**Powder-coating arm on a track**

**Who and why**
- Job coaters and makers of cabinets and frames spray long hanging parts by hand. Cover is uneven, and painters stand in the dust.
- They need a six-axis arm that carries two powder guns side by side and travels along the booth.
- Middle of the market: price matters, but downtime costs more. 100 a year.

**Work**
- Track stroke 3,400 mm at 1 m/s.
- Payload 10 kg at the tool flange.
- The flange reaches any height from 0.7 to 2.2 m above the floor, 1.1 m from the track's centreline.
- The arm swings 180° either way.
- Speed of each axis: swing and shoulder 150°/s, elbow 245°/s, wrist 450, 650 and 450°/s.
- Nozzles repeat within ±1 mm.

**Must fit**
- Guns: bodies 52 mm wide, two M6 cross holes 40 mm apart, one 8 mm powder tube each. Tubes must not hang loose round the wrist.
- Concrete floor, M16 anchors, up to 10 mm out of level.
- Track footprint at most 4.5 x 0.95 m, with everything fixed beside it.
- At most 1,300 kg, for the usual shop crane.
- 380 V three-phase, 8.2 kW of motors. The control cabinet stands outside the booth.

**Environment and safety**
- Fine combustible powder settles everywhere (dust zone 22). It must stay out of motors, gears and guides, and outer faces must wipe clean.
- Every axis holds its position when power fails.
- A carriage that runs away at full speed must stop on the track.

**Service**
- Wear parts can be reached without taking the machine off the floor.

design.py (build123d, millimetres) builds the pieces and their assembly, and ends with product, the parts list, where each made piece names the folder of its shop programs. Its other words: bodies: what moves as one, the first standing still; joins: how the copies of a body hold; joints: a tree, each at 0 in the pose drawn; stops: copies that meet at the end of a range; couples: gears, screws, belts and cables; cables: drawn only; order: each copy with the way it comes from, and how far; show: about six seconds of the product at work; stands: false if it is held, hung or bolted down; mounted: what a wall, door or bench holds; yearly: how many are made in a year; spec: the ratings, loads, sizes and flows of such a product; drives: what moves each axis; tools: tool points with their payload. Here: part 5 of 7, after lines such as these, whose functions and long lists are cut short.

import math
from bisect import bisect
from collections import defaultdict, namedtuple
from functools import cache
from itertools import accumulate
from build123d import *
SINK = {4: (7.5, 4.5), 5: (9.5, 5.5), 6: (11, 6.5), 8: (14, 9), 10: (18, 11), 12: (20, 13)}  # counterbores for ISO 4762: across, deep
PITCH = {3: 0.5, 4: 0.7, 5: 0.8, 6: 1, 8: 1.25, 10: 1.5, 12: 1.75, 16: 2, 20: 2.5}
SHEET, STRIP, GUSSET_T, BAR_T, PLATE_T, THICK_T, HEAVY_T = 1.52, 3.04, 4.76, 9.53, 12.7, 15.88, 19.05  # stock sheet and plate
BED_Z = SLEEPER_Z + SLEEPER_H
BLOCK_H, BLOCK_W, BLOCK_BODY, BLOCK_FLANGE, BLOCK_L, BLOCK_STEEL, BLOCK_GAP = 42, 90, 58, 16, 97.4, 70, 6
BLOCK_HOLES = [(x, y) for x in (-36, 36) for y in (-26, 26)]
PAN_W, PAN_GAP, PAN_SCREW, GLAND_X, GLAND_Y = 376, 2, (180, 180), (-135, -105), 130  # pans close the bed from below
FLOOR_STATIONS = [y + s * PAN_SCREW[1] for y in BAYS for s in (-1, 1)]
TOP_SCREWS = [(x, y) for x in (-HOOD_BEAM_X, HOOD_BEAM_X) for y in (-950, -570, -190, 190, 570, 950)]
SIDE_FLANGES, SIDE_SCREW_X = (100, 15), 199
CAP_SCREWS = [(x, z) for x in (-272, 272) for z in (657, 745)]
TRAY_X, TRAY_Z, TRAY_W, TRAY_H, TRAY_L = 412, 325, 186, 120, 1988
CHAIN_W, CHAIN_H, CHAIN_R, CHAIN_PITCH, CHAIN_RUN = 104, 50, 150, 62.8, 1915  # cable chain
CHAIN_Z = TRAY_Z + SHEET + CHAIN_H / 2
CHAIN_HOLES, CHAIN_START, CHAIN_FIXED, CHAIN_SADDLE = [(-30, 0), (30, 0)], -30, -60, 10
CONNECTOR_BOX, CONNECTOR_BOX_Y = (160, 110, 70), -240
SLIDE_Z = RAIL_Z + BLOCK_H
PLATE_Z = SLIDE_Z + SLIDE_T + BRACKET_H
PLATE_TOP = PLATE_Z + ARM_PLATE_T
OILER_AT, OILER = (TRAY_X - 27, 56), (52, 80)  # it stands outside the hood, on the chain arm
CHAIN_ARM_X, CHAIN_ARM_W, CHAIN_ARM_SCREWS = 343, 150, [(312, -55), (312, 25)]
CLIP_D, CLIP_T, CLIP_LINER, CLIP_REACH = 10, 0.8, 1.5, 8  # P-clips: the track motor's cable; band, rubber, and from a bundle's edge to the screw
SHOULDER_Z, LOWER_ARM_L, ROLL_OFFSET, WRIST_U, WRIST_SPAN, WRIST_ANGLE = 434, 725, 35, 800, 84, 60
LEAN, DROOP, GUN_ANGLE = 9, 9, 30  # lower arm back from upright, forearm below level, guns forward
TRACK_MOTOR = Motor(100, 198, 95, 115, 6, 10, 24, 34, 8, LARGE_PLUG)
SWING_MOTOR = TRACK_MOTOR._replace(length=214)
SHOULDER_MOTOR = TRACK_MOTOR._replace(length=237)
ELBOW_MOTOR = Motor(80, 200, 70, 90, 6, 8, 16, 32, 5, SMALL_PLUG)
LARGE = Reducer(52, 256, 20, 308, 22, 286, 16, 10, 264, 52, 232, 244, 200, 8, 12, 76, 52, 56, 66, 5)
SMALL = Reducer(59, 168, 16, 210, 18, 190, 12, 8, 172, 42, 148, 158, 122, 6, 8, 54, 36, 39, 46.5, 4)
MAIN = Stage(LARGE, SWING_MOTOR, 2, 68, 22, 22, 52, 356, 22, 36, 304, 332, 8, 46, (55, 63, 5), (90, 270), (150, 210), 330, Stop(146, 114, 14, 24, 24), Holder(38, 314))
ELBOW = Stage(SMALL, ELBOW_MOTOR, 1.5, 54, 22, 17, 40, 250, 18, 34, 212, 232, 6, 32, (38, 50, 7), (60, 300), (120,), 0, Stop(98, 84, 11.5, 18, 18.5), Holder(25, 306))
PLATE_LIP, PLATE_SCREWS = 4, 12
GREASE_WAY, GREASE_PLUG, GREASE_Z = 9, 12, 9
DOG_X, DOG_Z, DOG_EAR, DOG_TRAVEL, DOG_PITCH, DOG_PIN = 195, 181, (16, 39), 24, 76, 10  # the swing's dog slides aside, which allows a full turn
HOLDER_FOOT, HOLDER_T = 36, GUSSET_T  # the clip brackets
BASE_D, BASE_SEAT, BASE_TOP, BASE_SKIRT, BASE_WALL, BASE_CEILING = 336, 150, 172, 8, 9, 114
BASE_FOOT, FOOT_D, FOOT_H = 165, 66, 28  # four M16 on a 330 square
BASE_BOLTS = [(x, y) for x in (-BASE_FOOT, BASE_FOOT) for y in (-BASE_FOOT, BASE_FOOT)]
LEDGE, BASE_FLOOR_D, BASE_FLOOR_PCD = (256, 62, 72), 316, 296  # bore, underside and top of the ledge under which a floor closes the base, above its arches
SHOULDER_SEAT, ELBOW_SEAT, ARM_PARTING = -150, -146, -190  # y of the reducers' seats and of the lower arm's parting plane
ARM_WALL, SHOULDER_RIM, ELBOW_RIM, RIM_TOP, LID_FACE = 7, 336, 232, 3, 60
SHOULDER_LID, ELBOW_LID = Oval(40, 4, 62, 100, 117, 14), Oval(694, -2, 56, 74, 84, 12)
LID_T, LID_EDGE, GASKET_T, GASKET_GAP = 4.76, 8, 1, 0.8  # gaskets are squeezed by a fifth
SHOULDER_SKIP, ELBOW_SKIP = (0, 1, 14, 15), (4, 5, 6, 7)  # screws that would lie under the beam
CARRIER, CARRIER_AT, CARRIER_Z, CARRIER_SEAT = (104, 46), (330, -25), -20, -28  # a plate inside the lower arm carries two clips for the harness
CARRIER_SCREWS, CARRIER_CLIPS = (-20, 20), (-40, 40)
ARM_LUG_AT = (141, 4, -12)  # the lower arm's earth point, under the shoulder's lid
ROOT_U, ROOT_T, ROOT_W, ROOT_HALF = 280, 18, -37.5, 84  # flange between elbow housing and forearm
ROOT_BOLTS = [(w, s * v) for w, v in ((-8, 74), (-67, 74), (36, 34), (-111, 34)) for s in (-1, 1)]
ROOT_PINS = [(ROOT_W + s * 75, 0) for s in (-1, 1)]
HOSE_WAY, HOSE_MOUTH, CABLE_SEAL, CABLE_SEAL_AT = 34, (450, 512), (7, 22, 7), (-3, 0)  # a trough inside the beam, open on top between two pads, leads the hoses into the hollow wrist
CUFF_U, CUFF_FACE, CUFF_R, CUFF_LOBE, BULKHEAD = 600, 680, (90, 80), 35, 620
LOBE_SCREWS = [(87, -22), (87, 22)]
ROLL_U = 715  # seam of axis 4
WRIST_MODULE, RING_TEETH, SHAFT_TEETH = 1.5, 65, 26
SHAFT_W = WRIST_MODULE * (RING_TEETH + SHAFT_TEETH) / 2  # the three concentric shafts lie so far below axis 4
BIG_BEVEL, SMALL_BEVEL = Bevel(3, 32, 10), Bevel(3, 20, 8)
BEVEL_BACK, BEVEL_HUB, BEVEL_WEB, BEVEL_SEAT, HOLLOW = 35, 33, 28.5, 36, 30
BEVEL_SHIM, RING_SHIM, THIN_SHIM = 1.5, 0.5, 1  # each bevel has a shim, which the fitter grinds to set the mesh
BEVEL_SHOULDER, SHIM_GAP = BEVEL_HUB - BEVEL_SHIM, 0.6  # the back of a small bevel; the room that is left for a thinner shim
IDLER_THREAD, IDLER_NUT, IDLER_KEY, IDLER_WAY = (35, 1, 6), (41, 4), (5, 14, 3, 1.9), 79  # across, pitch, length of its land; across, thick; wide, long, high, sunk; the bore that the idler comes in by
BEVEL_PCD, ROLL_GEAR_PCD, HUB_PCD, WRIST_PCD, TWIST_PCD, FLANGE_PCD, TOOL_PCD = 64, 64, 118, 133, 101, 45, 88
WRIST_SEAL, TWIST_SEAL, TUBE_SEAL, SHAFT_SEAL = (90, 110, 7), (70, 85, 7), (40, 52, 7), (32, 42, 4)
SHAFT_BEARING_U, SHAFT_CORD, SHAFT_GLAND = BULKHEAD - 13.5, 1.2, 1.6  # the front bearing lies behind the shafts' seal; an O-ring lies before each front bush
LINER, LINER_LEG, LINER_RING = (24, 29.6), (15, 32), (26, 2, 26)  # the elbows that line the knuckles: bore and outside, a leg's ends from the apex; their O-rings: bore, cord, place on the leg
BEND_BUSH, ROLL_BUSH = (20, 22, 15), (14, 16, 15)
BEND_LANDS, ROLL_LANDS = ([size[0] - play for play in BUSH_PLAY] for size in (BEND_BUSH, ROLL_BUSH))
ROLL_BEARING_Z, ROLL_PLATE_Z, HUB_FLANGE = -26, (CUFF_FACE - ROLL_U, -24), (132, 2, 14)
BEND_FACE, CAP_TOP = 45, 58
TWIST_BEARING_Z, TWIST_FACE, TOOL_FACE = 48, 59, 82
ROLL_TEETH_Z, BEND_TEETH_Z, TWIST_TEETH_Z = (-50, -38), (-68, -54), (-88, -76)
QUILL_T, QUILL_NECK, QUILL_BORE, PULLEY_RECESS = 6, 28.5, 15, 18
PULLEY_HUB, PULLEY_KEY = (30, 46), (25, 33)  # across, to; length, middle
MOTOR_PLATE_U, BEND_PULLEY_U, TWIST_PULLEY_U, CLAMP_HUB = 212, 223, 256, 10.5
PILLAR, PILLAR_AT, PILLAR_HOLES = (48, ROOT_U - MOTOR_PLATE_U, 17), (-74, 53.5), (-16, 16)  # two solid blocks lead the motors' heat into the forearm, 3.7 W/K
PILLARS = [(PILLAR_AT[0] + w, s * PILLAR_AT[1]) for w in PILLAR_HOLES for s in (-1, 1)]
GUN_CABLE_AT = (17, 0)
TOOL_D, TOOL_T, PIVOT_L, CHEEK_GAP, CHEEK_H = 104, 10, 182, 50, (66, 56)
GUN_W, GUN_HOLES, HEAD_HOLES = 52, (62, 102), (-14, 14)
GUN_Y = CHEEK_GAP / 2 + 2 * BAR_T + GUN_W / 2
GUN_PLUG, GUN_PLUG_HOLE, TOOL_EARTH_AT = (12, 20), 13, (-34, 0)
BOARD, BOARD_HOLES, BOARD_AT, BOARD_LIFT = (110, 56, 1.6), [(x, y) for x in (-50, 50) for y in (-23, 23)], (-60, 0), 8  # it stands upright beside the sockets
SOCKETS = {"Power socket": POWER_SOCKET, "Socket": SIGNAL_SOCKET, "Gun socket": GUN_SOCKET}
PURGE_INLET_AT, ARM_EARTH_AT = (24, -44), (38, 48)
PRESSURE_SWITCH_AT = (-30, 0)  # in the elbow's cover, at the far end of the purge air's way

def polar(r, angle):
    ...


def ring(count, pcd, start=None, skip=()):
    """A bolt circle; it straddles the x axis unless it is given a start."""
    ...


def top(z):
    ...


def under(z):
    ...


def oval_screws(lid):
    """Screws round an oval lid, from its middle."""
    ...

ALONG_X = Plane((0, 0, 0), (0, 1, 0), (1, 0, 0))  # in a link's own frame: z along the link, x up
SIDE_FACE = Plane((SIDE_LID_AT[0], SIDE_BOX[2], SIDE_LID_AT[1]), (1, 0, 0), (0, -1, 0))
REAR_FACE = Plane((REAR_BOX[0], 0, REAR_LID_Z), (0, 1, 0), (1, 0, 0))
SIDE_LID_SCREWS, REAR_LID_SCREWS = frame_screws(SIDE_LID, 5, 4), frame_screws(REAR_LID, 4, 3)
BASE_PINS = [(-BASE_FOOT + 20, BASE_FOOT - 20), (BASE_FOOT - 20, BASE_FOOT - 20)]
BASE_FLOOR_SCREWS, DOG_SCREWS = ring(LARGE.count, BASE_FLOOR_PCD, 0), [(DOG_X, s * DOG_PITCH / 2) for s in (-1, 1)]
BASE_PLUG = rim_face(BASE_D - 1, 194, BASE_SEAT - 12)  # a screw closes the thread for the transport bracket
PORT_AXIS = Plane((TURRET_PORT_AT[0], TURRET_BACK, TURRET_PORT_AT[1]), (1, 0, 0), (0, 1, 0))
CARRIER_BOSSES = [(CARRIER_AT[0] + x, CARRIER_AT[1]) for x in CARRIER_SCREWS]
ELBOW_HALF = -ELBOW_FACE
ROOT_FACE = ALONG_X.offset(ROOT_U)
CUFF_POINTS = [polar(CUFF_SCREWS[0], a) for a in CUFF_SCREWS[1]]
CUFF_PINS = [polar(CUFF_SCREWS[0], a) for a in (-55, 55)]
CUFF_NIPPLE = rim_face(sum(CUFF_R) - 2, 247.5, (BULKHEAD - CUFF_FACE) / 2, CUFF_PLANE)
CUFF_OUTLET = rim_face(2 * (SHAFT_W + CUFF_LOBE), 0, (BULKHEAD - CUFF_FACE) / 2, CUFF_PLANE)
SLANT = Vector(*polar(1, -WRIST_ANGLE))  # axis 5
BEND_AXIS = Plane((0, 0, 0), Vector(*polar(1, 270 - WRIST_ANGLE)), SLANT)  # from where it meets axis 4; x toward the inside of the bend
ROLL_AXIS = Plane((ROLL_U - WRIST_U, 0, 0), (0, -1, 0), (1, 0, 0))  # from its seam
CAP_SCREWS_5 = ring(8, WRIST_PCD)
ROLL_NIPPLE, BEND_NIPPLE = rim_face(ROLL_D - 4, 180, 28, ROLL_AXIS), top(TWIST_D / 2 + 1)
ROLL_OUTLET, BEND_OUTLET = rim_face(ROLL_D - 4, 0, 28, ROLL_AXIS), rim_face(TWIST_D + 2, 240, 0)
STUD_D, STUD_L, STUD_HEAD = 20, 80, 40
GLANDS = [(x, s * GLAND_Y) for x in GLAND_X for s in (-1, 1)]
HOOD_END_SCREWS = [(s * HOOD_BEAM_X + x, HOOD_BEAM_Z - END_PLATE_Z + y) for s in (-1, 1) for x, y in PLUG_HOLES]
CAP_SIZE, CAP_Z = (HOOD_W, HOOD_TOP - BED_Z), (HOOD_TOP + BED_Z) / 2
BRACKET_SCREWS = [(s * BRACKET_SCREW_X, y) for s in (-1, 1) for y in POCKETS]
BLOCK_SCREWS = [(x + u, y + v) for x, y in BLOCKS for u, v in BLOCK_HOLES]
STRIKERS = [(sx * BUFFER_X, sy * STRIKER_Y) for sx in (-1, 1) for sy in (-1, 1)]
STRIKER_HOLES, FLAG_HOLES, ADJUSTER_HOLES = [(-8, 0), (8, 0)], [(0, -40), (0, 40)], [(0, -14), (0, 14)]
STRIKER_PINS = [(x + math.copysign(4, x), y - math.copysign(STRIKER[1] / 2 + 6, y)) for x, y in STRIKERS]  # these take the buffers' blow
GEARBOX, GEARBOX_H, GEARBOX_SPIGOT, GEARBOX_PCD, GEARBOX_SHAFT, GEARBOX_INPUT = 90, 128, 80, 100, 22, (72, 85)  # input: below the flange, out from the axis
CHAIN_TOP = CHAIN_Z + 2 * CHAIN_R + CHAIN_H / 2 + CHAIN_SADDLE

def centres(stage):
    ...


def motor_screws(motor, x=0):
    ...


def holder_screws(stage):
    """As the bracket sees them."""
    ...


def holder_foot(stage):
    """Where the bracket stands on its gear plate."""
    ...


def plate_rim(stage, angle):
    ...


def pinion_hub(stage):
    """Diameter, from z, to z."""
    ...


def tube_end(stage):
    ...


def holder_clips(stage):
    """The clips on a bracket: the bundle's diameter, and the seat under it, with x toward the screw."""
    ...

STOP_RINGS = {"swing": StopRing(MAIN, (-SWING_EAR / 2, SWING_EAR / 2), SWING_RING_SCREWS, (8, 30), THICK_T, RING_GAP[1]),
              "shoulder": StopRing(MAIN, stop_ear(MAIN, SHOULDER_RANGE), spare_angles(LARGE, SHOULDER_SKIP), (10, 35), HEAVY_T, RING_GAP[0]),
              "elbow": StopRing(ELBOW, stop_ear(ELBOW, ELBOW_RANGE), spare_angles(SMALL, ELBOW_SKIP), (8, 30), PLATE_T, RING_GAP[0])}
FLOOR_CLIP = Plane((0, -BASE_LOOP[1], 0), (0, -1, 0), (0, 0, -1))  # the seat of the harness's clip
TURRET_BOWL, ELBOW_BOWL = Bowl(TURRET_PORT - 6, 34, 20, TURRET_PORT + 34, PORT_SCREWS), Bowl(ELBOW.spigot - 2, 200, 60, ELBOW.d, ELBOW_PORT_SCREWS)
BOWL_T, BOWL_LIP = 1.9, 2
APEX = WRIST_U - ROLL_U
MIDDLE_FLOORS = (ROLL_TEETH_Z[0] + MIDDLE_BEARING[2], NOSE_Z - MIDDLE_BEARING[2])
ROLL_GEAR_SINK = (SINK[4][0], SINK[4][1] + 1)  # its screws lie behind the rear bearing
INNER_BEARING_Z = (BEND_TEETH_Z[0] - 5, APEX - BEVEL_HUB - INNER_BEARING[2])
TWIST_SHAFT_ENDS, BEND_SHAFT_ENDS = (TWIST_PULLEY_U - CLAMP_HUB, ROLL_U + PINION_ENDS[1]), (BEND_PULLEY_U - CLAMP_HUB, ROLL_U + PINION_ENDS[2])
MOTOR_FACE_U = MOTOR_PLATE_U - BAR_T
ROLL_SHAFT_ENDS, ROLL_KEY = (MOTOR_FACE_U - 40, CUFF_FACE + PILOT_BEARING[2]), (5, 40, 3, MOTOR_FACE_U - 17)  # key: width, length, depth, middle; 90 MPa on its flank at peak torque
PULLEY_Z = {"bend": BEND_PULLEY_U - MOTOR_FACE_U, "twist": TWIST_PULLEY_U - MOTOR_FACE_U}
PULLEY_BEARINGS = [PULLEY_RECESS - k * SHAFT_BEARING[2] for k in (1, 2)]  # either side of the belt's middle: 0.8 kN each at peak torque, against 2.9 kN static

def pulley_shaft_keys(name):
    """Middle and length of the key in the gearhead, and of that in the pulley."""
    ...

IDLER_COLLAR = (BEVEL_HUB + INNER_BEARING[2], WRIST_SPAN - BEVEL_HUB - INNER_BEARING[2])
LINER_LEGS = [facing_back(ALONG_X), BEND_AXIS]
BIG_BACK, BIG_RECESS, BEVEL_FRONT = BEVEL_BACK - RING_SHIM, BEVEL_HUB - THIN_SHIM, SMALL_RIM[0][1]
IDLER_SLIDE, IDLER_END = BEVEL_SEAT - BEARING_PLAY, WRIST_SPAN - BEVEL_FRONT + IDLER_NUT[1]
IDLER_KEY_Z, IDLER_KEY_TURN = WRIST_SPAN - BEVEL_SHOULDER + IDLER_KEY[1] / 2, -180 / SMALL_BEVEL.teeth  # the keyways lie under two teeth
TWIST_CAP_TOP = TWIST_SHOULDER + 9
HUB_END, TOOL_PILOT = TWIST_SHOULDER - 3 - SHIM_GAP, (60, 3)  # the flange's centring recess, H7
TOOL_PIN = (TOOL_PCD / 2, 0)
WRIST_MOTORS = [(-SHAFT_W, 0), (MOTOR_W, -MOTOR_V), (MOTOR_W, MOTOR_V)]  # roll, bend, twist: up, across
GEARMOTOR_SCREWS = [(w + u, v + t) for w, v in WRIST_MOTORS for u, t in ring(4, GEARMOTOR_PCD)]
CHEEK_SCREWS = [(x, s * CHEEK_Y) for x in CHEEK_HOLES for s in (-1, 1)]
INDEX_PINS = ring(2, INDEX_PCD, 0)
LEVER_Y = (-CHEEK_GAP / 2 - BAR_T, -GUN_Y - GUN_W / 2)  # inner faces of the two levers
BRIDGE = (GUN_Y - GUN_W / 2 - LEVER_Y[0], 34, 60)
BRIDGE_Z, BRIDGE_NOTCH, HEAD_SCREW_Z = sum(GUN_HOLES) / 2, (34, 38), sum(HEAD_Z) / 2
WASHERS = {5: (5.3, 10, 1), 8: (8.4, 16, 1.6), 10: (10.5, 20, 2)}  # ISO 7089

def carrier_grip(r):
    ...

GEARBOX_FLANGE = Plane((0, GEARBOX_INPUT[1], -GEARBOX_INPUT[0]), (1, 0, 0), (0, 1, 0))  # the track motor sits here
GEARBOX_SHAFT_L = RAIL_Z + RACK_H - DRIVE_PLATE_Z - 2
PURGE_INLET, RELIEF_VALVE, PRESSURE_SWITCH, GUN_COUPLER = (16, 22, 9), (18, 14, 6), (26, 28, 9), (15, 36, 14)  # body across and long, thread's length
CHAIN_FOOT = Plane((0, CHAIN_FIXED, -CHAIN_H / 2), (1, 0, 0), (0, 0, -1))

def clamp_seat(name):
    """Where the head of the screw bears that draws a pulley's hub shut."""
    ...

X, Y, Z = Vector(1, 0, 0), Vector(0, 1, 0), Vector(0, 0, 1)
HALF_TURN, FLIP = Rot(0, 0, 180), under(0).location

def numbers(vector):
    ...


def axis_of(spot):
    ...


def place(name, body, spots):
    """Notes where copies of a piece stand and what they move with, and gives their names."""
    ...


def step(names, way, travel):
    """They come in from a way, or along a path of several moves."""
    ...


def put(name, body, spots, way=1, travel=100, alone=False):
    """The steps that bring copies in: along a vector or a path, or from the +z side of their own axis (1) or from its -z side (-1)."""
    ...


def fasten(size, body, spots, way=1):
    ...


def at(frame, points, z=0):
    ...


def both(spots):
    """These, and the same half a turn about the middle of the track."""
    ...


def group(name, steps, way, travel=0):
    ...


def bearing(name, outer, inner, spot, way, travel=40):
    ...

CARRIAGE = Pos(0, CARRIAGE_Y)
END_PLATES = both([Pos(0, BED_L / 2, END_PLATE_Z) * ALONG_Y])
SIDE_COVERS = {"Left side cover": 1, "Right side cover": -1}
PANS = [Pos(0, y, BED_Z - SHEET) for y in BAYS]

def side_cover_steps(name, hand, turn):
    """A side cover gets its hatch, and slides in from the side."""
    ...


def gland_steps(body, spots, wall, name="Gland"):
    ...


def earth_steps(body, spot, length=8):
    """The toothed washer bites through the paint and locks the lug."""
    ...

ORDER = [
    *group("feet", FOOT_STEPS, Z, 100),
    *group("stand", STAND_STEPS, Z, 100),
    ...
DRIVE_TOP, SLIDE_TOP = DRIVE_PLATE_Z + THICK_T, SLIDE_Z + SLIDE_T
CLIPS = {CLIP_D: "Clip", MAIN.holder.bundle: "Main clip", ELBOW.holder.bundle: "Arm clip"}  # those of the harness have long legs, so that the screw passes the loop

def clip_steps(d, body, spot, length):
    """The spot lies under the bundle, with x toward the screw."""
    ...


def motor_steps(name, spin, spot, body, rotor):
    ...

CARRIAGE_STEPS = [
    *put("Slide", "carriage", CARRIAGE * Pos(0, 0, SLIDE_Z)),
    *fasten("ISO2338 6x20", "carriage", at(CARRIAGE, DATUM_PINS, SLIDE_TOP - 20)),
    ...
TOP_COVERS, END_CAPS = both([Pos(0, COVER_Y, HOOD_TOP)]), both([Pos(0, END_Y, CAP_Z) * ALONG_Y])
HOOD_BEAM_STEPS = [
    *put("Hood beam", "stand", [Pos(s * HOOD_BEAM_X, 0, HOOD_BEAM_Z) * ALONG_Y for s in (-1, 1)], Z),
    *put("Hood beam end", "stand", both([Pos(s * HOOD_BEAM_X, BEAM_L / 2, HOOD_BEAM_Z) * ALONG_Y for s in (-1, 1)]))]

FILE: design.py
ORDER += [
    *group("carriage", CARRIAGE_STEPS, [X * -28, Z * 300]),
    *fasten("ISO7380 M10x30", "carriage", at(CARRIAGE, BLOCK_SCREWS, SLIDE_TOP)),
    *fasten("ISO2338 12x30", "carriage", at(CARRIAGE, STRIKER_PINS, SLIDE_TOP - 30)),
    *[s for way in (-1, 1) for s in put("Striker", "carriage", at(CARRIAGE, [p for p in STRIKERS if p[1] * way > 0], SLIDE_Z), [Y * way * 80, Z * 150])],
    *fasten("ISO7380 M8x30", "carriage", [spot for striker in at(CARRIAGE, STRIKERS) for spot in at(striker, STRIKER_HOLES, SLIDE_TOP)]),
    *put("Pan", "stand", PANS[:2] + PANS[3:], [Z * -25, X * -500]),
    *group("middle pan", [*put("Middle pan", "stand", PANS[2]), *gland_steps("stand", [spot * FLIP for spot in at(PANS[2], GLANDS)], SHEET)], [Z * -25, X * -500]),
    *[s for name, hand in SIDE_COVERS.items() for turn in (Location(), HALF_TURN) for s in side_cover_steps(name, hand, turn)],
    *fasten("ISO7380 M4x6", "stand", both([Pos(x, y, BED_Z - SHEET) * FLIP for x in (PAN_SCREW[0], SIDE_SCREW_X) for y in FLOOR_STATIONS])),
    step(place("Cable chain", "stand", [Pos(TRAY_X, 0, CHAIN_Z)]) + place("Chain bracket", "carriage", [CARRIAGE * Pos(TRAY_X, 0, CHAIN_TOP)]), Z, 700),
    *put("Connector box", "stand", Pos(TRAY_X, CONNECTOR_BOX_Y, TRAY_Z + SHEET), [Z * 125, X * 250]),
    *fasten("ISO7380 M6x10", "stand", [spot * FLIP for y in (CHAIN_FIXED, CONNECTOR_BOX_Y) for spot in at(Pos(TRAY_X, y), CHAIN_HOLES, TRAY_Z)]),
    *put("Chain arm", "carriage", CARRIAGE, X, 200),
    *fasten("ISO7380 M8x16", "carriage", [spot * FLIP for spot in at(CARRIAGE, CHAIN_ARM_SCREWS, SLIDE_Z - GUSSET_T)]),
    *fasten("ISO4762 M6x12", "carriage", at(CARRIAGE * Pos(TRAY_X, 0), CHAIN_HOLES, CHAIN_TOP + GUSSET_T)),
    *put("Oiler", "carriage", at(CARRIAGE, [OILER_AT], CHAIN_TOP + GUSSET_T), 1, 20),
    *group("hood beams", HOOD_BEAM_STEPS, Z, 120),
    *fasten("ISO10642 M8x25", "stand", [spot for end in END_PLATES for spot in at(end, HOOD_END_SCREWS, THICK_T)]),
    *put("Top cover", "stand", TOP_COVERS),
    *fasten("ISO7380 M4x6", "stand", [spot for cover in TOP_COVERS for spot in at(cover, TOP_SCREWS)]),
    *put("End cap", "stand", END_CAPS),
    *fasten("ISO7380 M6x12", "stand", [cap * Pos(x, z - CAP_Z, STRIP) for cap in END_CAPS for x, z in CAP_SCREWS]),
    *put("Arm plate", "carriage", CARRIAGE * Pos(0, 0, PLATE_Z)),
    *fasten("ISO10642 M8x30", "carriage", at(CARRIAGE, BRACKET_SCREWS, PLATE_TOP)),
    *fasten("ISO2338 12x30", "carriage", at(CARRIAGE, BASE_PINS, PLATE_TOP - 17))]

# ---------------------------------------------------------------- the arm's frames
ROBOT = CARRIAGE * Pos(0, 0, PLATE_TOP)
RISING = Vector(math.sin(math.radians(LEAN)), 0, math.cos(math.radians(LEAN)))
FORWARD = Vector(-math.cos(math.radians(DROOP)), 0, -math.sin(math.radians(DROOP)))
SHOULDER_POINT = ROBOT.position + Z * SHOULDER_Z
ELBOW_POINT = SHOULDER_POINT + RISING * LOWER_ARM_L
LOWER_ARM = Plane(SHOULDER_POINT + Y * ARM_PARTING, RISING, -Y).location
UPPER_ARM = Plane(ELBOW_POINT, FORWARD, Y).location
FOREARM = UPPER_ARM * Pos(0, ROLL_OFFSET)
FIRST_KNUCKLE = FOREARM * Pos(WRIST_U, 0)
SECOND_KNUCKLE = FIRST_KNUCKLE * Pos(SLANT * WRIST_SPAN)
AXIS_4, AXIS_5, AXIS_6 = FIRST_KNUCKLE * ROLL_AXIS.location, FIRST_KNUCKLE * BEND_AXIS.location, SECOND_KNUCKLE * ALONG_X.location
SHAFTS = AXIS_4 * Pos(SHAFT_W, 0, -ROLL_U)

# ---------------------------------------------------------------- axes 1 to 3
# seat: the reducer's seat as the gear plate sees it, x toward the motor; case: the same as the reducer's case sees it
Drive = namedtuple("Drive", "name stage size kind motor seat case plate_body case_body screws pads")
DRIVES = [
    Drive("swing", MAIN, "Main", "Large", SWING_MOTOR, ROBOT * Pos(0, 0, BASE_SEAT) * HALF_TURN, ROBOT * Pos(0, 0, BASE_SEAT), "turret", "carriage", ("M5x25", "M12x80", "M8x30"), ()),
    Drive("shoulder", MAIN, "Main", "Large", SHOULDER_MOTOR, Plane(SHOULDER_POINT + Y * SHOULDER_SEAT, X, Y).location, Plane(SHOULDER_POINT + Y * SHOULDER_SEAT, RISING, Y).location, "turret", "lower arm", ("M5x25", "M12x80", "M8x30"), MAIN.pads),
    Drive("elbow", ELBOW, "Elbow", "Small", ELBOW_MOTOR, Plane(ELBOW_POINT + Y * ELBOW_SEAT, -FORWARD, Y).location, Plane(ELBOW_POINT + Y * ELBOW_SEAT, RISING, Y).location, "upper arm", "lower arm", ("M4x20", "M8x60", "M6x30"), ELBOW.pads)]


def plate_of(drive):
    return drive.seat * Pos(0, 0, drive.stage.reducer.out)


def plug_turn(drive):
    """The sockets of the swing and elbow motors look away from the harness."""
    return Rot(0, 0, {"swing": 90, "elbow": -90}.get(drive.name, 0))


def motor_of(drive):
    return plate_of(drive) * Pos(centres(drive.stage), 0, drive.stage.thick) * plug_turn(drive)


def holder_of(drive):
    return plate_of(drive) * holder_foot(drive.stage)


def holder_steps(drive):
    """The bracket and clips that hold the harness at the far end of its run along an axis."""
    stage, body, foot = drive.stage, drive.plate_body, holder_of(drive)
    bracket = [*put(f"{drive.size} clip bracket", body, foot), *[s for bundle, seat in holder_clips(stage) for s in clip_steps(bundle, body, foot * seat.location, 8)]]
    return [*group(f"{drive.name} clip", bracket, axis_of(foot), 30), *fasten("ISO7380 M5x12", body, at(foot, holder_screws(stage), HOLDER_T))]


def stop_ring_steps(name, body, face):
    stage, _, screws, (d, length), t, _ = STOP_RINGS[name]
    return [*put(f"{name.capitalize()} stop ring", body, face, 1, 70), *fasten(f"ISO7380 M{d}x{length}", body, at(face, [polar(stage.reducer.pcd / 2, a) for a in screws], t))]


def plate_screw_steps(drive):
    """The stop blocks go in under the gear plate's screws; the swing's plate has none, and shorter screws in their pockets."""
    stage, body, face = drive.stage, drive.plate_body, plate_of(drive) * Pos(0, 0, -PLATE_LIP)
    spots, sunk = ring(PLATE_SCREWS, stage.pcd), -SINK[stage.screw][1]
    if drive.pads:
        return [*put(f"{drive.name.capitalize()} stop block", body, [face * Rot(0, 0, a) * FLIP for a in drive.pads], 1, 20), *fasten(f"ISO4762 {drive.screws[2]}", body, at(face * FLIP, spots, sunk))]
    bare = [p for p in spots if any(math.dist(p, polar(stage.pcd / 2, a)) < stage.stop.length / 2 for a in stage.pads)]
    return [*fasten(f"ISO4762 {drive.screws[2]}", body, at(face * FLIP, [p for p in spots if p not in bare], sunk)), *fasten("ISO4762 M8x25", body, at(face * FLIP, bare, -stage.stop.depth)),
            *stop_ring_steps(drive.name, body, face * FLIP)]

def drive_steps(drive):
    """Motor and pinion go on the gear plate, the plate into its housing, then the reducer with its centre gear onto the plate."""
    name, stage, size, kind, motor, seat, case, body, case_body, (gear_screw, carrier_bolt, _), pads = drive
    reducer, gears, spin, out = stage.reducer, plate_of(drive), Rot(0, 0, 180 / stage.pinion), -axis_of(seat)
    pinion, hub = gears * Pos(centres(stage), 0) * spin, pinion_hub(stage)
    with_pinion = [
        *motor_steps(name.capitalize(), plug_turn(drive).inverse() * spin, motor_of(drive), body, f"{name} motor"),
        *put(f"{size} pinion", f"{name} motor", pinion, -1, 40),
        *fasten("ISO4026 M5x6", f"{name} motor", pinion * HALF_TURN * Pos(motor.shaft / 2 + 6, 0, (hub[1] + hub[2]) / 2) * ALONG_X.location)]
    on_plate = [
        *put(f"{size} gear plate", body, gears),
        *[s for angle in stage.ports for s in fasten(f"ISO4026 M{GREASE_PLUG}x{GREASE_PLUG}", body, gears * plate_rim(stage, angle).offset(-0.5).location)],
        *put(f"{size} gear seal", body, gears * Pos(0, 0, stage.pocket + stage.seal[2]) * FLIP, 1, 40),
        *put(f"{size} cable tube", body, gears, -1, 50),
        *(holder_steps(drive) if name != "shoulder" else []),
        *group(f"{name} motor", with_pinion, -out, 50),
        *fasten("ISO4762 M6x20", body, at(motor_of(drive), motor_screws(motor), motor.flange))]
    geared = [
        step(place(f"{kind} reducer case", case_body, [case]) + place(f"{kind} reducer carrier", body, [seat]) + place(f"{kind} reducer input", f"{name} input", [seat]), out, 50),
        *put(f"{size} centre gear", f"{name} input", gears, 1, 30),
        *fasten(f"ISO4762 {gear_screw}", f"{name} input", at(gears, ring(6, reducer.input_pcd), stage.pocket - 2 - SINK[reducer.input_screw][1]))]
    if pads:
        geared += stop_ring_steps(name, case_body, case * Pos(0, 0, reducer.flange_t))
    return [
        *group(f"{name} gear plate", on_plate, out, max(motor.length, stage.holder.high) + 60),
        *plate_screw_steps(drive),
        *group(f"{name} reducer", geared, out, 130),
        *fasten(f"ISO4762 {carrier_bolt}", body, at(gears * FLIP, ring(reducer.bolts, reducer.bolt_pcd), carrier_grip(reducer))),
        *put(f"{size} cable guard", body, gears * Pos(0, 0, tube_end(stage)), -1, 15)]


SIDE_LID_FRAME, REAR_LID_FRAME, FLOOR_FRAME = (ROBOT * face.offset(GASKET_GAP).location for face in (SIDE_FACE, REAR_FACE, under(LEDGE[1])))
PORT, SWING_DOG = ROBOT * PORT_AXIS.location, ROBOT * Pos(DOG_X, 0, DOG_Z)
BOARD_FRAME = REAR_LID_FRAME * Pos(*BOARD_AT, -BOARD_LIFT) * Rot(0, 0, -90) * FLIP
ARM_EARTH = REAR_LID_FRAME * Pos(*ARM_EARTH_AT) * FLIP * Rot(0, 0, 90)
SOCKET_STEPS = [
    *put("Socket plate", "carriage", REAR_LID_FRAME),
    *[s for name, socket in SOCKETS.items() for spot in at(REAR_LID_FRAME, [socket.at]) for s in (
        *put(name, "carriage", spot * Pos(0, 0, LID_T), 1, 30),
        *put(f"{name} nut", "carriage", spot * FLIP, 1, 20))],
    *gland_steps("carriage", at(REAR_LID_FRAME, [PURGE_INLET_AT], LID_T), LID_T, "Purge inlet"),
    *put("Standoff", "carriage", at(BOARD_FRAME, BOARD_HOLES, -BOARD_LIFT), 1, 10),
    *put("Board", "carriage", BOARD_FRAME, 1, 20),
    *fasten("ISO7380 M3x6", "carriage", at(BOARD_FRAME, BOARD_HOLES, BOARD[2])),
    *earth_steps("carriage", ARM_EARTH)]
PEDESTAL_STEPS = [
    *put("Turret", "turret", ROBOT),
    *drive_steps(DRIVES[0]),
    *drive_steps(DRIVES[1]),
    *group("base", [*put("Base", "carriage", ROBOT), *put("Swing dog", "swing dog", SWING_DOG, 1, 20), *put("Shoulder screw", "carriage", at(ROBOT, DOG_SCREWS, DOG_Z), 1, 30)], -Z, 80),
    *fasten("ISO4762 M12x12", "carriage", ROBOT * BASE_PLUG.location),
    *fasten("ISO4762 M10x50", "carriage", at(ROBOT * under(BASE_CEILING + 4).location, ring(LARGE.count, LARGE.pcd))),
    *put("Base floor gasket", "carriage", FLOOR_FRAME * Pos(0, 0, -GASKET_GAP), 1, 70),
    *group("base floor", [*put("Base floor", "carriage", FLOOR_FRAME), *clip_steps(MAIN.holder.bundle, "carriage", FLOOR_FRAME * FLOOR_CLIP.location, 8)], -Z, 120),
    *fasten("ISO7380 M5x16", "carriage", at(FLOOR_FRAME, BASE_FLOOR_SCREWS, LID_T))]
ORDER += [*group("pedestal", PEDESTAL_STEPS, Z, 60), *[s for x, y in BASE_BOLTS for s in fasten("ISO4762 M16x45", "carriage", ROBOT * Pos(x, y, FOOT_H - 2), [Z * 50, Vector(x, y) * 2])]]

# ---------------------------------------------------------------- wrist
HALF_BIG, HALF_SMALL, HALF_SHAFT = (Rot(0, 0, 180 / z) for z in (BIG_BEVEL.teeth, SMALL_BEVEL.teeth, SHAFT_TEETH))
REAR_BEVELS, FAR_BEVEL = AXIS_4 * Pos(0, 0, APEX) * FLIP, AXIS_5 * Pos(0, 0, WRIST_SPAN) * HALF_TURN * FLIP


def liner_steps(body, knuckle):
    return [*put("Knuckle liner", body, knuckle), *put("Liner ring", body, [knuckle * leg.offset(LINER_RING[2]).location for leg in LINER_LEGS], 1, 10)]


def grease_steps(body, frame, nipple, outlet):
    return [*put("Grease nipple", body, frame * nipple.offset(0.6).location, 1, 12), *fasten("ISO4026 M8x8", body, frame * outlet.offset(-1).location)]


def key_at(shaft, d, middle, depth=ROLL_KEY[2]):
    return shaft * Plane((d / 2 - depth, 0, middle), Z, X).location


IDLER, IDLER_LIFT = FAR_BEVEL * HALF_SMALL, 37.3  # lifted so far along axis 5, the idler lies within the bore of axis 6


HAND_STEPS = [
    *put("Bend housing", "bend body", SECOND_KNUCKLE),
    *put("Seal sleeve", "bend body", AXIS_5, -1, 30),
    *grease_steps("bend body", SECOND_KNUCKLE, BEND_NIPPLE, BEND_OUTLET),
    *put("Idler tube", "idler", IDLER, [axis_of(AXIS_5) * IDLER_LIFT, FORWARD * 110]),
    *put("Bevel shim", "idler", IDLER * Pos(0, 0, BEVEL_SHOULDER), 1, 50),
    *bearing("Idler bearing", "bend body", "idler", AXIS_5 * Pos(0, 0, IDLER_COLLAR[1]), -1, 50),
    *put("Idler ring", "idler", AXIS_5, -1, 40),
    *put("Idler spacer", "bend body", AXIS_5, -1, 40),
    *bearing("Idler bearing", "bend body", "idler", AXIS_5 * Pos(0, 0, BEVEL_HUB), -1),
    *put("Bevel shim", "idler", AXIS_5 * Pos(0, 0, BEVEL_SHOULDER), -1, 30),
    *put("Idler key", "idler", [key_at(IDLER * turn, IDLER_SLIDE, IDLER_KEY_Z, IDLER_KEY[3]) for turn in (Location(), HALF_TURN)], 1, 10),
    *group("second liner", liner_steps("bend body", SECOND_KNUCKLE * HALF_TURN), [axis_of(AXIS_5) * 20, FORWARD * 110]),
    *put("Bend cap", "roll body", AXIS_5, -1, 40),
    *put("Wrist seal", "roll body", AXIS_5 * Pos(0, 0, CAP_TOP) * FLIP, 1, 30),
    *bearing("Wrist bearing", "roll body", "bend body", AXIS_5 * Pos(0, 0, BEVEL_BACK), -1),
    *put("Idler shim", "bend body", AXIS_5 * Pos(0, 0, BIG_RECESS), -1, 30),
    *put("Ring shim", "bend body", AXIS_5 * Pos(0, 0, BIG_BACK), -1, 30),
    *put("Big bevel", "bend body", AXIS_5, -1, 30),
    *fasten("ISO7380 M4x16", "bend body", at(AXIS_5 * FLIP, ring(8, BEVEL_PCD), -BEVEL_WEB)),
    *put("Idler bevel", "idler", AXIS_5, -1, 30),
    *put("Idler nut", "idler", AXIS_5 * Pos(0, 0, BEVEL_FRONT) * FLIP, 1, 10),
    *group("twist hub", [
        *put("Twist hub", "flange", AXIS_6),
        *put("Small bevel", "flange", AXIS_6, -1, 30),
        *put("Hub shim", "flange", AXIS_6 * Pos(0, 0, TWIST_BEARING_Z - THIN_SHIM), 1, 20),
        *bearing("Twist bearing", "bend body", "flange", AXIS_6 * Pos(0, 0, TWIST_BEARING_Z), 1)], FORWARD, 70),
    *put("Twist cap", "bend body", AXIS_6, 1, 20),
    *fasten("ISO4762 M4x12", "bend body", at(AXIS_6, ring(8, TWIST_PCD), TWIST_CAP_TOP - SINK[4][1])),
    *put("Twist seal", "bend body", AXIS_6 * Pos(0, 0, TWIST_CAP_TOP) * FLIP, -1, 20),
    *put("Tool flange", "flange", AXIS_6, 1, 30),
    *fasten("ISO4762 M5x25", "flange", at(AXIS_6, ring(6, FLANGE_PCD), TOOL_FACE - TOOL_PILOT[1] - SINK[5][1]))]
CORE_STEPS = [
    *put("Roll hub", "roll body", AXIS_4),
    *bearing("Middle bearing", "roll body", "middle tube", AXIS_4 * Pos(0, 0, MIDDLE_FLOORS[1]), 1),
    *put("Middle tube", "middle tube", REAR_BEVELS * HALF_BIG * FLIP * Pos(0, 0, -APEX), 1, 120),
    *group("inner tube", [
        *put("Inner tube", "inner tube", AXIS_4),
        *bearing("Inner bearing", "middle tube", "inner tube", AXIS_4 * Pos(0, 0, INNER_BEARING_Z[1]), 1)], FORWARD, 170),
    *put("Ring shim", "middle tube", REAR_BEVELS * HALF_BIG * Pos(0, 0, BIG_BACK), -1, 40),
    *put("Big bevel", "middle tube", REAR_BEVELS * HALF_BIG, -1, 40),
    *fasten("ISO7380 M4x14", "middle tube", at(REAR_BEVELS * HALF_BIG * FLIP, ring(8, BEVEL_PCD), -BEVEL_WEB)),
    *put("Bevel shim", "inner tube", REAR_BEVELS * Pos(0, 0, BEVEL_SHOULDER), -1, 30),
    *put("Small bevel", "inner tube", REAR_BEVELS * HALF_SMALL, -1, 30),
    *group("first liner", liner_steps("roll body", FIRST_KNUCKLE), FORWARD, 40)]
WRIST_STEPS = [
    *put("Roll housing", "roll body", FIRST_KNUCKLE),
    *grease_steps("roll body", FIRST_KNUCKLE, ROLL_NIPPLE, ROLL_OUTLET),
    *group("roll core", CORE_STEPS, -FORWARD, 90),
    *fasten("ISO4762 M5x16", "roll body", at(AXIS_4 * FLIP, ring(8, HUB_PCD), -HUB_FLANGE[1] - SINK[5][1])),
    *group("roll ring", [*put("Roll ring", "upper arm", AXIS_4), *put("Wrist seal", "upper arm", AXIS_4 * FLIP, -1, 20)], -FORWARD, 120),
    *bearing("Wrist bearing", "upper arm", "roll body", AXIS_4 * Pos(0, 0, ROLL_BEARING_Z), -1, 110),
    *put("Roll plate", "upper arm", AXIS_4, -1, 100),
    *fasten("ISO4762 M5x16", "upper arm", at(AXIS_4 * FLIP, ring(8, WRIST_PCD), -ROLL_PLATE_Z[0] - SINK[5][1])),
    *bearing("Pilot bearing", "upper arm", "roll shaft", SHAFTS * Pos(0, 0, CUFF_FACE), -1, 20),
    *put("Roll gear", "roll body", AXIS_4, -1, 90),
    *fasten("ISO4762 M4x20", "roll body", at(AXIS_4 * FLIP, ring(8, ROLL_GEAR_PCD), -MIDDLE_FLOORS[0] - ROLL_GEAR_SINK[1])),
    *bearing("Middle bearing", "roll body", "middle tube", AXIS_4 * Pos(0, 0, ROLL_TEETH_Z[0]), -1, 70),
    *put("Bend gear", "middle tube", AXIS_4, -1, 60),
    *bearing("Inner bearing", "middle tube", "inner tube", AXIS_4 * Pos(0, 0, INNER_BEARING_Z[0]), -1, 45),
    *put("Twist gear", "inner tube", AXIS_4, -1, 40),
    *group("hand", HAND_STEPS, axis_of(AXIS_5), 60),
    *fasten("ISO4762 M5x16", "roll body", at(AXIS_5, CAP_SCREWS_5[:3] + CAP_SCREWS_5[5:], CAP_TOP - SINK[5][1])),
    *fasten("ISO4762 M5x16", "roll body", at(AXIS_5, CAP_SCREWS_5[3:5], CAP_TOP - SINK[5][1]))]  # these two go in with the hand turned 120 degrees on axis 5

# ---------------------------------------------------------------- forearm and its motors
PINIONS = AXIS_4 * Pos(SHAFT_W, 0) * HALF_SHAFT
MOTOR_PLATE_AT = FOREARM * ALONG_X.offset(MOTOR_FACE_U).location
GEARMOTORS = dict(zip(("roll", "bend", "twist"), at(MOTOR_PLATE_AT, WRIST_MOTORS)))
BELT_PLANES = {"bend": BEND_PULLEY_U, "twist": TWIST_PULLEY_U}
SHAFT_STEPS = [  # the shafts get their pinions on the bench, and go in and out through the cuff as a set
    *put("Roll shaft", "roll shaft", SHAFTS),
    *put("Bend shaft", "bend shaft", SHAFTS, 1, 470),
    *put("Roll bush", "bend shaft", SHAFTS * Pos(0, 0, BEND_SHAFT_ENDS[0] + ROLL_BUSH[2]) * FLIP, 1, 80),
    *put("Roll bush", "bend shaft", SHAFTS * Pos(0, 0, BEND_SHAFT_ENDS[1] - SHAFT_GLAND - ROLL_BUSH[2]), 1, 50),
    *put("Roll shaft ring", "bend shaft", SHAFTS * Pos(0, 0, BEND_SHAFT_ENDS[1] - SHAFT_GLAND / 2), 1, 40),
    *put("Twist shaft", "twist shaft", SHAFTS, 1, 450),
    *put("Bend bush", "twist shaft", SHAFTS * Pos(0, 0, TWIST_SHAFT_ENDS[0] + BEND_BUSH[2]) * FLIP, 1, 110),
    *put("Bend bush", "twist shaft", SHAFTS * Pos(0, 0, TWIST_SHAFT_ENDS[1] - SHAFT_GLAND - BEND_BUSH[2]), 1, 70),
    *put("Bend shaft ring", "twist shaft", SHAFTS * Pos(0, 0, TWIST_SHAFT_ENDS[1] - SHAFT_GLAND / 2), 1, 60),
    *bearing("Front shaft bearing", "upper arm", "twist shaft", SHAFTS * Pos(0, 0, SHAFT_BEARING_U), 1, 90),
    *group("twist pinion", [*put("Twist pinion", "twist shaft", PINIONS), *put("Shaft seal", "upper arm", SHAFTS * Pos(0, 0, BULKHEAD - SHAFT_SEAL[2]), -1, 10)], FORWARD, 80),
    *[s for n in ("bend", "roll") for s in put(f"{n.capitalize()} pinion", f"{n} shaft", PINIONS, 1, 70)]]


def gearmotor_step(spot, turn, body):
    return step(place("Wrist gearmotor", "upper arm", [spot]) + place("Wrist gearmotor output", body, [spot * turn]), -FORWARD, 50)


def belt_motor_steps(name):
    """Gearmotor, shaft and quill go together first, and into the plate from behind."""
    body, spot, title = f"{name} motor", GEARMOTORS[name], name.capitalize()
    return group(body, [
        *put(f"{title} pulley shaft", body, spot),
        *put("Gearhead key", body, key_at(spot, ROLL_BUSH[0], pulley_shaft_keys(name)[0][0]), 1, 10),
        gearmotor_step(spot * Pos(0, 0, -QUILL_T), Location(), body),
        *put(f"{title} quill", "upper arm", spot, 1, 120)], -FORWARD, 120)


def motor_pulley_steps(name):
    body, spot = f"{name} motor", GEARMOTORS[name] * Pos(0, 0, PULLEY_Z[name])
    pulley = [*put("Motor pulley", body, spot), *[s for z in PULLEY_BEARINGS for s in bearing("Pulley bearing", body, "upper arm", spot * Pos(0, 0, z), -1, 30)]]
    return [*put("Pulley key", body, key_at(spot, ROLL_BUSH[0], PULLEY_KEY[1]), 1, 10), *group(f"{name} motor pulley", pulley, FORWARD, 100),
            *fasten("ISO4026 M4x6", body, spot * Pos(ROLL_BUSH[0] / 2 - ROLL_KEY[2] + ROLL_KEY[0] + 6, 0, PULLEY_KEY[1]) * ALONG_X.location)]


def clamp_pulley_steps(name):
    body, spot = f"{name} shaft", SHAFTS * Pos(0, 0, BELT_PLANES[name])
    return [*put(f"{name.capitalize()} pulley", body, spot, -FORWARD, 130), *fasten("ISO4762 M5x16", body, spot * clamp_seat(name).location)]


def belt_at(name):
    shaft, motor = (spot.position + FORWARD * (BELT_PLANES[name] - MOTOR_FACE_U) for spot in (GEARMOTORS["roll"], GEARMOTORS[name]))
    return Plane(shaft, motor - shaft, FORWARD).location


MOTOR_STEPS = [
    *put("Motor plate", "upper arm", MOTOR_PLATE_AT),
    *gland_steps("upper arm", [MOTOR_PLATE_AT * Pos(*GUN_CABLE_AT) * FLIP], BAR_T, "Gun coupler"),
    gearmotor_step(GEARMOTORS["roll"], HALF_TURN, "roll shaft"),
    *[s for n in BELT_PLANES for s in belt_motor_steps(n)],
    *fasten("ISO4017 M5x16", "upper arm", at(MOTOR_PLATE_AT, GEARMOTOR_SCREWS[:4], BAR_T)),
    *fasten("ISO4017 M5x25", "upper arm", at(MOTOR_PLATE_AT, GEARMOTOR_SCREWS[4:], BAR_T)),  # a spanner reaches them under the pulleys, to tension the belts
    *[s for n in BELT_PLANES for s in motor_pulley_steps(n)],
    *put("Belt", "upper arm", belt_at("bend"), FORWARD, 70)]
FOREARM_STEPS = [  # it comes off as a unit with its motors, by eight outside screws and four plugs, for work on the belts
    *put("Forearm", "upper arm", FOREARM),
    *grease_steps("upper arm", FOREARM, CUFF_NIPPLE, CUFF_OUTLET),
    *put("Cable seal", "upper arm", FOREARM * ALONG_X.offset(HOSE_MOUTH[0] - CABLE_SEAL[2]).location * Pos(*CABLE_SEAL_AT), [FORWARD * 30, Plane(FOREARM).y_dir * 60]),
    *put("Tube seal", "upper arm", AXIS_4 * Pos(0, 0, BULKHEAD - TUBE_SEAL[2] - ROLL_U), 1, 80),
    *group("shafts", SHAFT_STEPS, FORWARD, 530),
    *bearing("Shaft bearing", "upper arm", "twist shaft", SHAFTS * Pos(0, 0, ROOT_U), -1, 130),
    *clamp_pulley_steps("twist"),
    *put("Belt", "upper arm", belt_at("twist"), -FORWARD, 130),
    *clamp_pulley_steps("bend"),
    *put("Gearhead key", "roll shaft", key_at(SHAFTS, ROLL_LANDS[0], ROLL_KEY[3]), 1, 10),
    *put("Pillar", "upper arm", [FOREARM * Pos(ROOT_U - PILLAR[1] / 2, PILLAR_AT[0], s * PILLAR_AT[1]) * Rot(0, 0, 90) for s in (-1, 1)], -FORWARD, 130),
    *group("wrist motors", MOTOR_STEPS, -FORWARD, 100),
    *fasten("ISO4762 M6x90", "upper arm", at(MOTOR_PLATE_AT * FLIP, PILLARS)),
    *fasten("ISO2338 6x20", "upper arm", at(AXIS_4, CUFF_PINS, ROLL_PLATE_Z[0] - 10)),
    *fasten("ISO2338 6x20", "upper arm", at(FOREARM * ROOT_FACE.location, ROOT_PINS, -10), -1),
    *group("wrist", WRIST_STEPS, FORWARD, 100),
    *fasten("ISO4762 M6x90", "upper arm", at(AXIS_4 * FLIP, CUFF_POINTS, ROLL_U - CUFF_U)),
    *fasten("ISO4762 M6x20", "upper arm", at(AXIS_4, LOBE_SCREWS, ROLL_PLATE_Z[1]))]
ELBOW_COVER_AT = UPPER_ARM * Pos(0, 0, ELBOW_HALF)


def cover_steps(name, body, face, size):
    """The purge air leaves the arm by a valve in the elbow's cover, and its pressure is proved beside it."""
    seat = face * Pos(0, 0, GASKET_GAP)
    travel = size.depth + 36
    cover = put(name, body, seat, 1, travel)
    if size is ELBOW_BOWL:
        cover += gland_steps(body, [seat * Pos(0, 0, size.depth + BOWL_T)], BOWL_T, "Relief valve") + gland_steps(body, [seat * Pos(*PRESSURE_SWITCH_AT, size.depth) * FLIP], BOWL_T, "Pressure switch")
        cover = group(name.lower(), cover, axis_of(seat), travel)
    return [*put(f"{name} gasket", body, face, 1, travel), *cover, *fasten("ISO7380 M5x10", body, at(seat, size.screws, BOWL_T))]


CLIP_CARRIER, ARM_LUG = LOWER_ARM * Pos(*CARRIER_AT, CARRIER_Z), LOWER_ARM * Pos(*ARM_LUG_AT) * HALF_TURN
CARRIER_STEPS = [*put("Clip carrier", "lower arm", CLIP_CARRIER), *[s for x in CARRIER_CLIPS for s in clip_steps(ELBOW.holder.bundle, "lower arm", CLIP_CARRIER * Pos(x, 0, BAR_T) * Rot(0, 0, 90), 10)]]
ORDER += [
    *put("Lower arm", "lower arm", LOWER_ARM, 1, 60),
    *group("clip carrier", CARRIER_STEPS, [-Y * 16, RISING * (SHOULDER_LID.x - CARRIER_AT[0]), -Y * 100]),
    *fasten("ISO4762 M5x16", "lower arm", [spot * FLIP for spot in at(LOWER_ARM, CARRIER_BOSSES, CARRIER_SEAT)]),
    *earth_steps("lower arm", ARM_LUG, 10),
    *fasten("ISO4762 M10x50", "lower arm", at(LOWER_ARM, ring(LARGE.count, LARGE.pcd, skip=SHOULDER_SKIP), RIM_TOP - SINK[LARGE.screw][1])),
    *group("elbow", [*put("Elbow housing", "upper arm", UPPER_ARM), *drive_steps(DRIVES[2])], Y, 60),
    *fasten("ISO4762 M8x55", "lower arm", at(LOWER_ARM * Pos(LOWER_ARM_L, 0), ring(SMALL.count, SMALL.pcd, skip=ELBOW_SKIP), RIM_TOP - SINK[SMALL.screw][1])),
    *group("forearm", FOREARM_STEPS, FORWARD, 280),
    *[s for side in (-1, 1) for s in fasten("ISO4762 M8x30", "upper arm", at(FOREARM * ROOT_FACE.location, [p for p in ROOT_BOLTS if p[1] * side > 0], ROOT_T), [FORWARD * 36, Y * side * 300])],
    *cover_steps("Elbow cover", "upper arm", ELBOW_COVER_AT, ELBOW_BOWL),
    *cover_steps("Turret cover", "turret", PORT, TURRET_BOWL),
    *[s for name, lid in (("Shoulder", SHOULDER_LID), ("Elbow", ELBOW_LID)) for face in [LOWER_ARM * Pos(lid.x, lid.y, LID_FACE)] for s in (
        *put(f"{name} gasket", "lower arm", face, 1, 20),
        *put(f"{name} lid", "lower arm", face * Pos(0, 0, GASKET_GAP), 1, 20),
        *fasten("ISO10642 M5x16", "lower arm", at(face, oval_screws(lid), GASKET_GAP + LID_T)))],
    *put("Base lid gasket", "carriage", ROBOT * SIDE_FACE.location, 1, 30),
    *put("Base lid", "carriage", SIDE_LID_FRAME, 1, 30),
    *fasten("ISO10642 M5x12", "carriage", at(SIDE_LID_FRAME, SIDE_LID_SCREWS, LID_T)),
    *put("Socket plate gasket", "carriage", ROBOT * REAR_FACE.location, 1, 30),
    *group("socket plate", SOCKET_STEPS, X, 60),
    *fasten("ISO10642 M5x12", "carriage", at(REAR_LID_FRAME, REAR_LID_SCREWS, LID_T))]

# ---------------------------------------------------------------- guns
TOOL = AXIS_6 * Pos(0, 0, TOOL_FACE)
TOOL_EARTH = TOOL * Pos(*TOOL_EARTH_AT, TOOL_T)  # the threads and joint faces of the bracket are left bare, so that all its metal is earthed from here
GUNS = TOOL * Plane((0, 0, TOOL_T + PIVOT_L), Y, (math.cos(math.radians(GUN_ANGLE)), 0, -math.sin(math.radians(GUN_ANGLE)))).location  # x across, z back along the guns
GUN_PARTS = ("Gun body", "Gun barrel", "Gun nozzle nut", "Gun nozzle", "Gun hose stub")


def cheek_at(y):
    return TOOL * Plane((0, y, TOOL_T), Z, Y).location


def lever_at(x, way=1):
    return GUNS * Plane((x, 0, 0), Z, X * way).location


def gun_step(x, way):
    return [step([copy for name in GUN_PARTS for copy in place(name, "flange", [GUNS * Pos(x, 0) * Rot(0, 0, 180 if x > 0 else 0)])], way, 60)]


NEAR_CHEEK, FAR_CHEEK = -CHEEK_GAP / 2 - BAR_T, CHEEK_GAP / 2
HEAD_SCREWS = [(HEAD_SCREW_Z, y) for y in HEAD_HOLES]
GUN_STEPS = [
    *put("Head block", "flange", GUNS * Pos(-GUN_Y, 0, HEAD_SCREW_Z)),
    *gun_step(-GUN_Y, -axis_of(GUNS)),
    *put("Lever", "flange", lever_at(LEVER_Y[0] - BAR_T), Y, 30),
    *fasten("ISO4762 M5x20", "flange", at(lever_at(LEVER_Y[0]), HEAD_SCREWS)),
    *put("Lever", "flange", lever_at(LEVER_Y[1] - BAR_T), -Y, 30),
    *fasten("ISO4762 M5x20", "flange", at(lever_at(LEVER_Y[1] - BAR_T, -1), HEAD_SCREWS)),
    *put("Gun bridge", "flange", GUNS * Pos(LEVER_Y[0] + BRIDGE[0] / 2, 0, BRIDGE_Z), Y, 30),
    *fasten("ISO4762 M6x90", "flange", at(lever_at(LEVER_Y[1] - BAR_T, -1), [(z, 0) for z in GUN_HOLES]))]
BRACKET_STEPS = [
    *put("Tool disc", "flange", TOOL),
    *earth_steps("flange", TOOL_EARTH, 10),
    *put("Cheek", "flange", [cheek_at(NEAR_CHEEK), cheek_at(FAR_CHEEK)], FORWARD, 30),
    *fasten("ISO4762 M5x16", "flange", at(TOOL * FLIP, CHEEK_SCREWS, -SINK[5][1])),
    *fasten("ISO2338 5x18", "flange", at(cheek_at(NEAR_CHEEK) * Pos(PIVOT_L, 0), INDEX_PINS, BAR_T - 18), -1)]
ORDER += [
    *fasten("ISO2338 6x20", "flange", at(TOOL, [TOOL_PIN], -10)),
    *group("gun bracket", BRACKET_STEPS, FORWARD, 30),
    *fasten("ISO4762 M5x20", "flange", at(TOOL, ring(8, TOOL_PCD), TOOL_T)),
    *group("near gun", GUN_STEPS, -Y, 100),
    *put("Pivot spacer", "flange", lever_at(-CHEEK_GAP / 2), FORWARD, 70),
    *fasten("ISO7089 M8", "flange", lever_at(FAR_CHEEK + BAR_T)),
    *fasten("ISO7380 M8x80", "flange", lever_at(FAR_CHEEK + BAR_T + WASHERS[8][2])),
    *gun_step(GUN_Y, Y),
    *fasten("ISO4762 M6x70", "flange", at(lever_at(GUN_Y + GUN_W / 2), [(z, 0) for z in GUN_HOLES]))]


# ================================================================ what each piece is
STEEL, IRON, DUCTILE, CAST_ALLOY, ALLOY, SHEET_ALLOY = "mild steel S235", "cast iron", "ductile iron", "aluminium A356", "aluminium 6061-T6", "aluminium 5052-H32"
GEAR_STEEL, SHAFT_STEEL, SHEET_STEEL = "case-hardening steel 16MnCr5", "steel C45", "steel DC01"

WEAR_STEEL, TOUGH_STEEL = "wear steel 450 HB", "alloy steel 42CrMo4"
TRACK_PAINT, ARM_PAINT = "#dfe3e3 paint", "#d4d4d4 paint"
MADE = [
    (STEEL, TRACK_PAINT, "Floor plate, Sole, Post, Cross member, Stand beam, Beam cap, Gusset, Pad, End pad, Tray bracket, Bed foot, Sleeper, Bed beam, Bed beam end, Bed floor, Rail seat, End plate, Hood beam, Hood beam end, "
     "End cap, Slide, Arm plate, Chain arm, Drive plate"),
    (SHEET_STEEL, TRACK_PAINT, "Top cover, Left side cover, Right side cover, Hatch, Pan, Middle pan, Tray"),
    (ALLOY, TRACK_PAINT, "Side bracket"),
    (STEEL, "blackened steel", "Switch plate, Hanger, Striker, Flag, Adjusting block, Pinion washer"),
    (STEEL, "zinc steel", "Main clip bracket, Elbow clip bracket"),
    (SHEET_STEEL, "zinc steel", "Shim"),
    (WEAR_STEEL, ARM_PAINT, "Swing dog, Swing stop ring, Shoulder stop ring, Elbow stop ring"),
    (TOUGH_STEEL, ARM_PAINT, "Shoulder stop block, Elbow stop block"),
    (IRON, ARM_PAINT, "Base"),
    (DUCTILE, ARM_PAINT, "Turret"),
    (CAST_ALLOY, ARM_PAINT, "Lower arm, Elbow housing, Forearm, Roll housing, Bend housing"),
    (ALLOY, ARM_PAINT, "Main gear plate, Elbow gear plate, Roll ring, Roll plate, Bend cap, Twist cap"),
    (SHEET_ALLOY, ARM_PAINT, "Shoulder lid, Elbow lid, Base lid, Base floor, Socket plate, Turret cover, Elbow cover"),
    (GEAR_STEEL, "steel", "Track pinion, Main centre gear, Elbow centre gear, Main pinion, Elbow pinion, Roll gear, Bend gear, Twist gear, Roll pinion, Bend pinion, Twist pinion, Big bevel, Small bevel, Idler bevel, Idler tube, Seal sleeve"),
    (SHAFT_STEEL, "steel", "Roll shaft, Bend shaft, Twist shaft, Middle tube, Inner tube, Idler spacer, Idler ring, Idler nut, Roll hub, Twist hub, Bend pulley shaft, Twist pulley shaft, "
     "Bevel shim, Hub shim, Idler shim, Ring shim"),
    (SHAFT_STEEL, "nickel", "Tool flange"),
    (ALLOY, "aluminium", "Main cable tube, Elbow cable tube, Motor plate, Pillar, Bend quill, Twist quill, Clip carrier"),
    (ALLOY, "anodised aluminium", "Tool disc, Cheek, Lever, Pivot spacer, Head block"),
    (ALLOY, "black anodised aluminium", "Gun bridge"),
    ("PA12", "white plastic", "Knuckle liner, Main cable guard, Elbow cable guard"),
    ("rubber NBR", "black rubber", "Shoulder gasket, Elbow gasket, Turret cover gasket, Elbow cover gasket, Base lid gasket, Socket plate gasket, Base floor gasket, Notch filling"),
    ("FR4", "green", "Board")]


def threads(face, points, d, depth, male=False, pitch=None):
    return [{"male": male, "d": d, "pitch": pitch or PITCH[d], "from": numbers(face.from_local_coords((*p, 0))), "to": numbers(face.from_local_coords((*p, -depth)))} for p in points]


def unit(name, finish, grams, material="steel", tapped=None):
    return {"bought": name, "finish": finish, "material": material, "grams": grams, **({"threads": tapped} if tapped else {})}


def clip_name(d):
    return f"P-clip {d} mm, band 12 wide, rubber-lined steel, M5" if d == CLIP_D else f"rubber-lined steel pipe clip {d} mm with long legs, band 12 wide, M5"


CENTRE = [(0, 0)]
BOUGHT = {
    "Levelling screw": unit("countersunk socket screw M20x80, DIN 7991", "zinc steel", 215, tapped=threads(top(-10), CENTRE, STUD_D, STUD_L - 10, True)),
    "Rail": unit("profile rail guide size 30, 3840 long", "steel", 17200),
    "Rack": unit("helical rack module 2, 25 x 24, hardened and ground, 4 lengths of 960", "blackened steel", 16000),
    "Guide block": unit("profile rail guide size 30, 3840 long", "steel", 1160, tapped=threads(top(BLOCK_H), BLOCK_HOLES, 10, BLOCK_FLANGE)),
    "Buffer": unit("polyurethane buffer 36 x 40 with M8 stud", "black rubber", 55, "rubber", threads(top(0), CENTRE, 8, 9, True)),
    "Shoulder screw": unit("shoulder screw ISO 7379 10 x 10, M8", "blackened steel", 20, tapped=threads(top(0), CENTRE, 8, 13, True)),
    "Limit switch": unit("inductive proximity switch M12, 4 mm range, 24 V 10 mA, normally closed", "nickel", 30, "brass", threads(top(0), CENTRE, 12, 32, True, 1)),
    "Switch nut": unit("panel nut M12x1", "nickel", 4, "brass", threads(top(4), CENTRE, 12, 4, pitch=1)),
    "Cable chain": unit(name := f"plastic cable chain {CHAIN_W} x {CHAIN_H}, R{CHAIN_R}, with end brackets, their M6 steel inserts and strain-relief combs", "black plastic", 3250, "PA6-GF30", threads(CHAIN_FOOT, CHAIN_HOLES, 6, 8)),
    "Chain bracket": unit(name, "black plastic", 150, "PA6-GF30", threads(top(0), CHAIN_HOLES, 6, CHAIN_SADDLE)),
    "Connector box": unit("connector box IP65 with four keyed sockets, 630 V 30 A", "#9a9da0 paint", 1100, "aluminium", threads(under(0), CHAIN_HOLES, 6, 12)),
    "Track gearbox": unit(name := "right-angle planetary gearbox 90, 10:1", "#303336 paint", 5200, tapped=threads(top(0), ring(4, GEARBOX_PCD), 6, 16) + threads(GEARBOX_FLANGE, motor_screws(TRACK_MOTOR), 6, 16)),
    "Track gearbox output": unit(name, "steel", 1200, tapped=threads(top(GEARBOX_SHAFT_L), CENTRE, 8, 19)),
    "Track gearbox input": unit(name, "steel", 400),
    "Felt pinion": unit(name := "felt oiling pinion module 2, 18 teeth, on its axle", "#d8cfa8 plastic", 12, "felt"),
    "Felt pinion axle": unit(name, "steel", 60, tapped=threads(top(0), CENTRE, 10, 12, True)),
    "Oiler": unit("self-driven automatic oiler 125 ml, side outlet, M10 stud", "#d9a514 plastic", 210, "PA6", threads(top(0), CENTRE, 10, 10, True)),
    "Distributor": unit("progressive oil distributor with five outlets for 4 mm tube, M10 stud", "zinc steel", 200, tapped=threads(top(0), CENTRE, 10, 10, True)),
    **{name: unit(f"keyed circular panel socket M{size.d} with its plug, {rating}, IP67", "nickel", grams, "zinc", threads(top(0), CENTRE, size.d, 16, True, 1.5))
       for (name, size), rating, grams in zip(SOCKETS.items(), ("18 poles and earth, 630 V 30 A", "26 poles, 160 V 5 A", "8 poles, 60 V 5 A"), (420, 140, 90))},
    **{f"{name} nut": unit(f"panel nut M{size.d}x1.5", "nickel", grams, "brass", threads(top(4), CENTRE, size.d, 4, pitch=1.5)) for (name, size), grams in zip(SOCKETS.items(), (19, 10, 6))},
    **{name: unit(what, "nickel", grams, "brass", threads(top(0), CENTRE, 12, size[2], True, 1.5)) for name, what, size, grams in (
        ("Purge inlet", "push-in bulkhead fitting M12 x 1.5 for 8 mm air tube", PURGE_INLET, 25),
        ("Relief valve", "relief valve M12 x 1.5 with dust filter, opens at 5 mbar", RELIEF_VALVE, 20),
        ("Pressure switch", "differential pressure switch M12 x 1.5, closes at 1 mbar, 24 V 10 mA", PRESSURE_SWITCH, 45),
        ("Gun coupler", "keyed panel socket M12 with its plug, 8 poles, 30 V 2 A", GUN_COUPLER, 30))},
    "Gland": unit("brass cable gland M12 x 1.5, cable 3 to 6.5 mm, IP68", "nickel", 12, "brass", threads(top(0), CENTRE, 12, 6, True, 1.5)),
    "Gland nut": unit("lock nut M12x1.5 for a cable gland", "nickel", 2, "brass", threads(top(2.8), CENTRE, 12, 2.8, pitch=1.5)),
    **{f"{clip} band": unit(clip_name(d), "zinc steel", round(2.4 + 0.3 * d, 1), "zinc steel") for d, clip in CLIPS.items()},
    **{f"{clip} liner": unit(clip_name(d), "black rubber", round(0.11 * d, 1), "rubber") | {"flexible": True} for d, clip in CLIPS.items()},
    "Toothed washer": unit("toothed lock washer DIN 6797 A, M5", "zinc steel", 0.3),
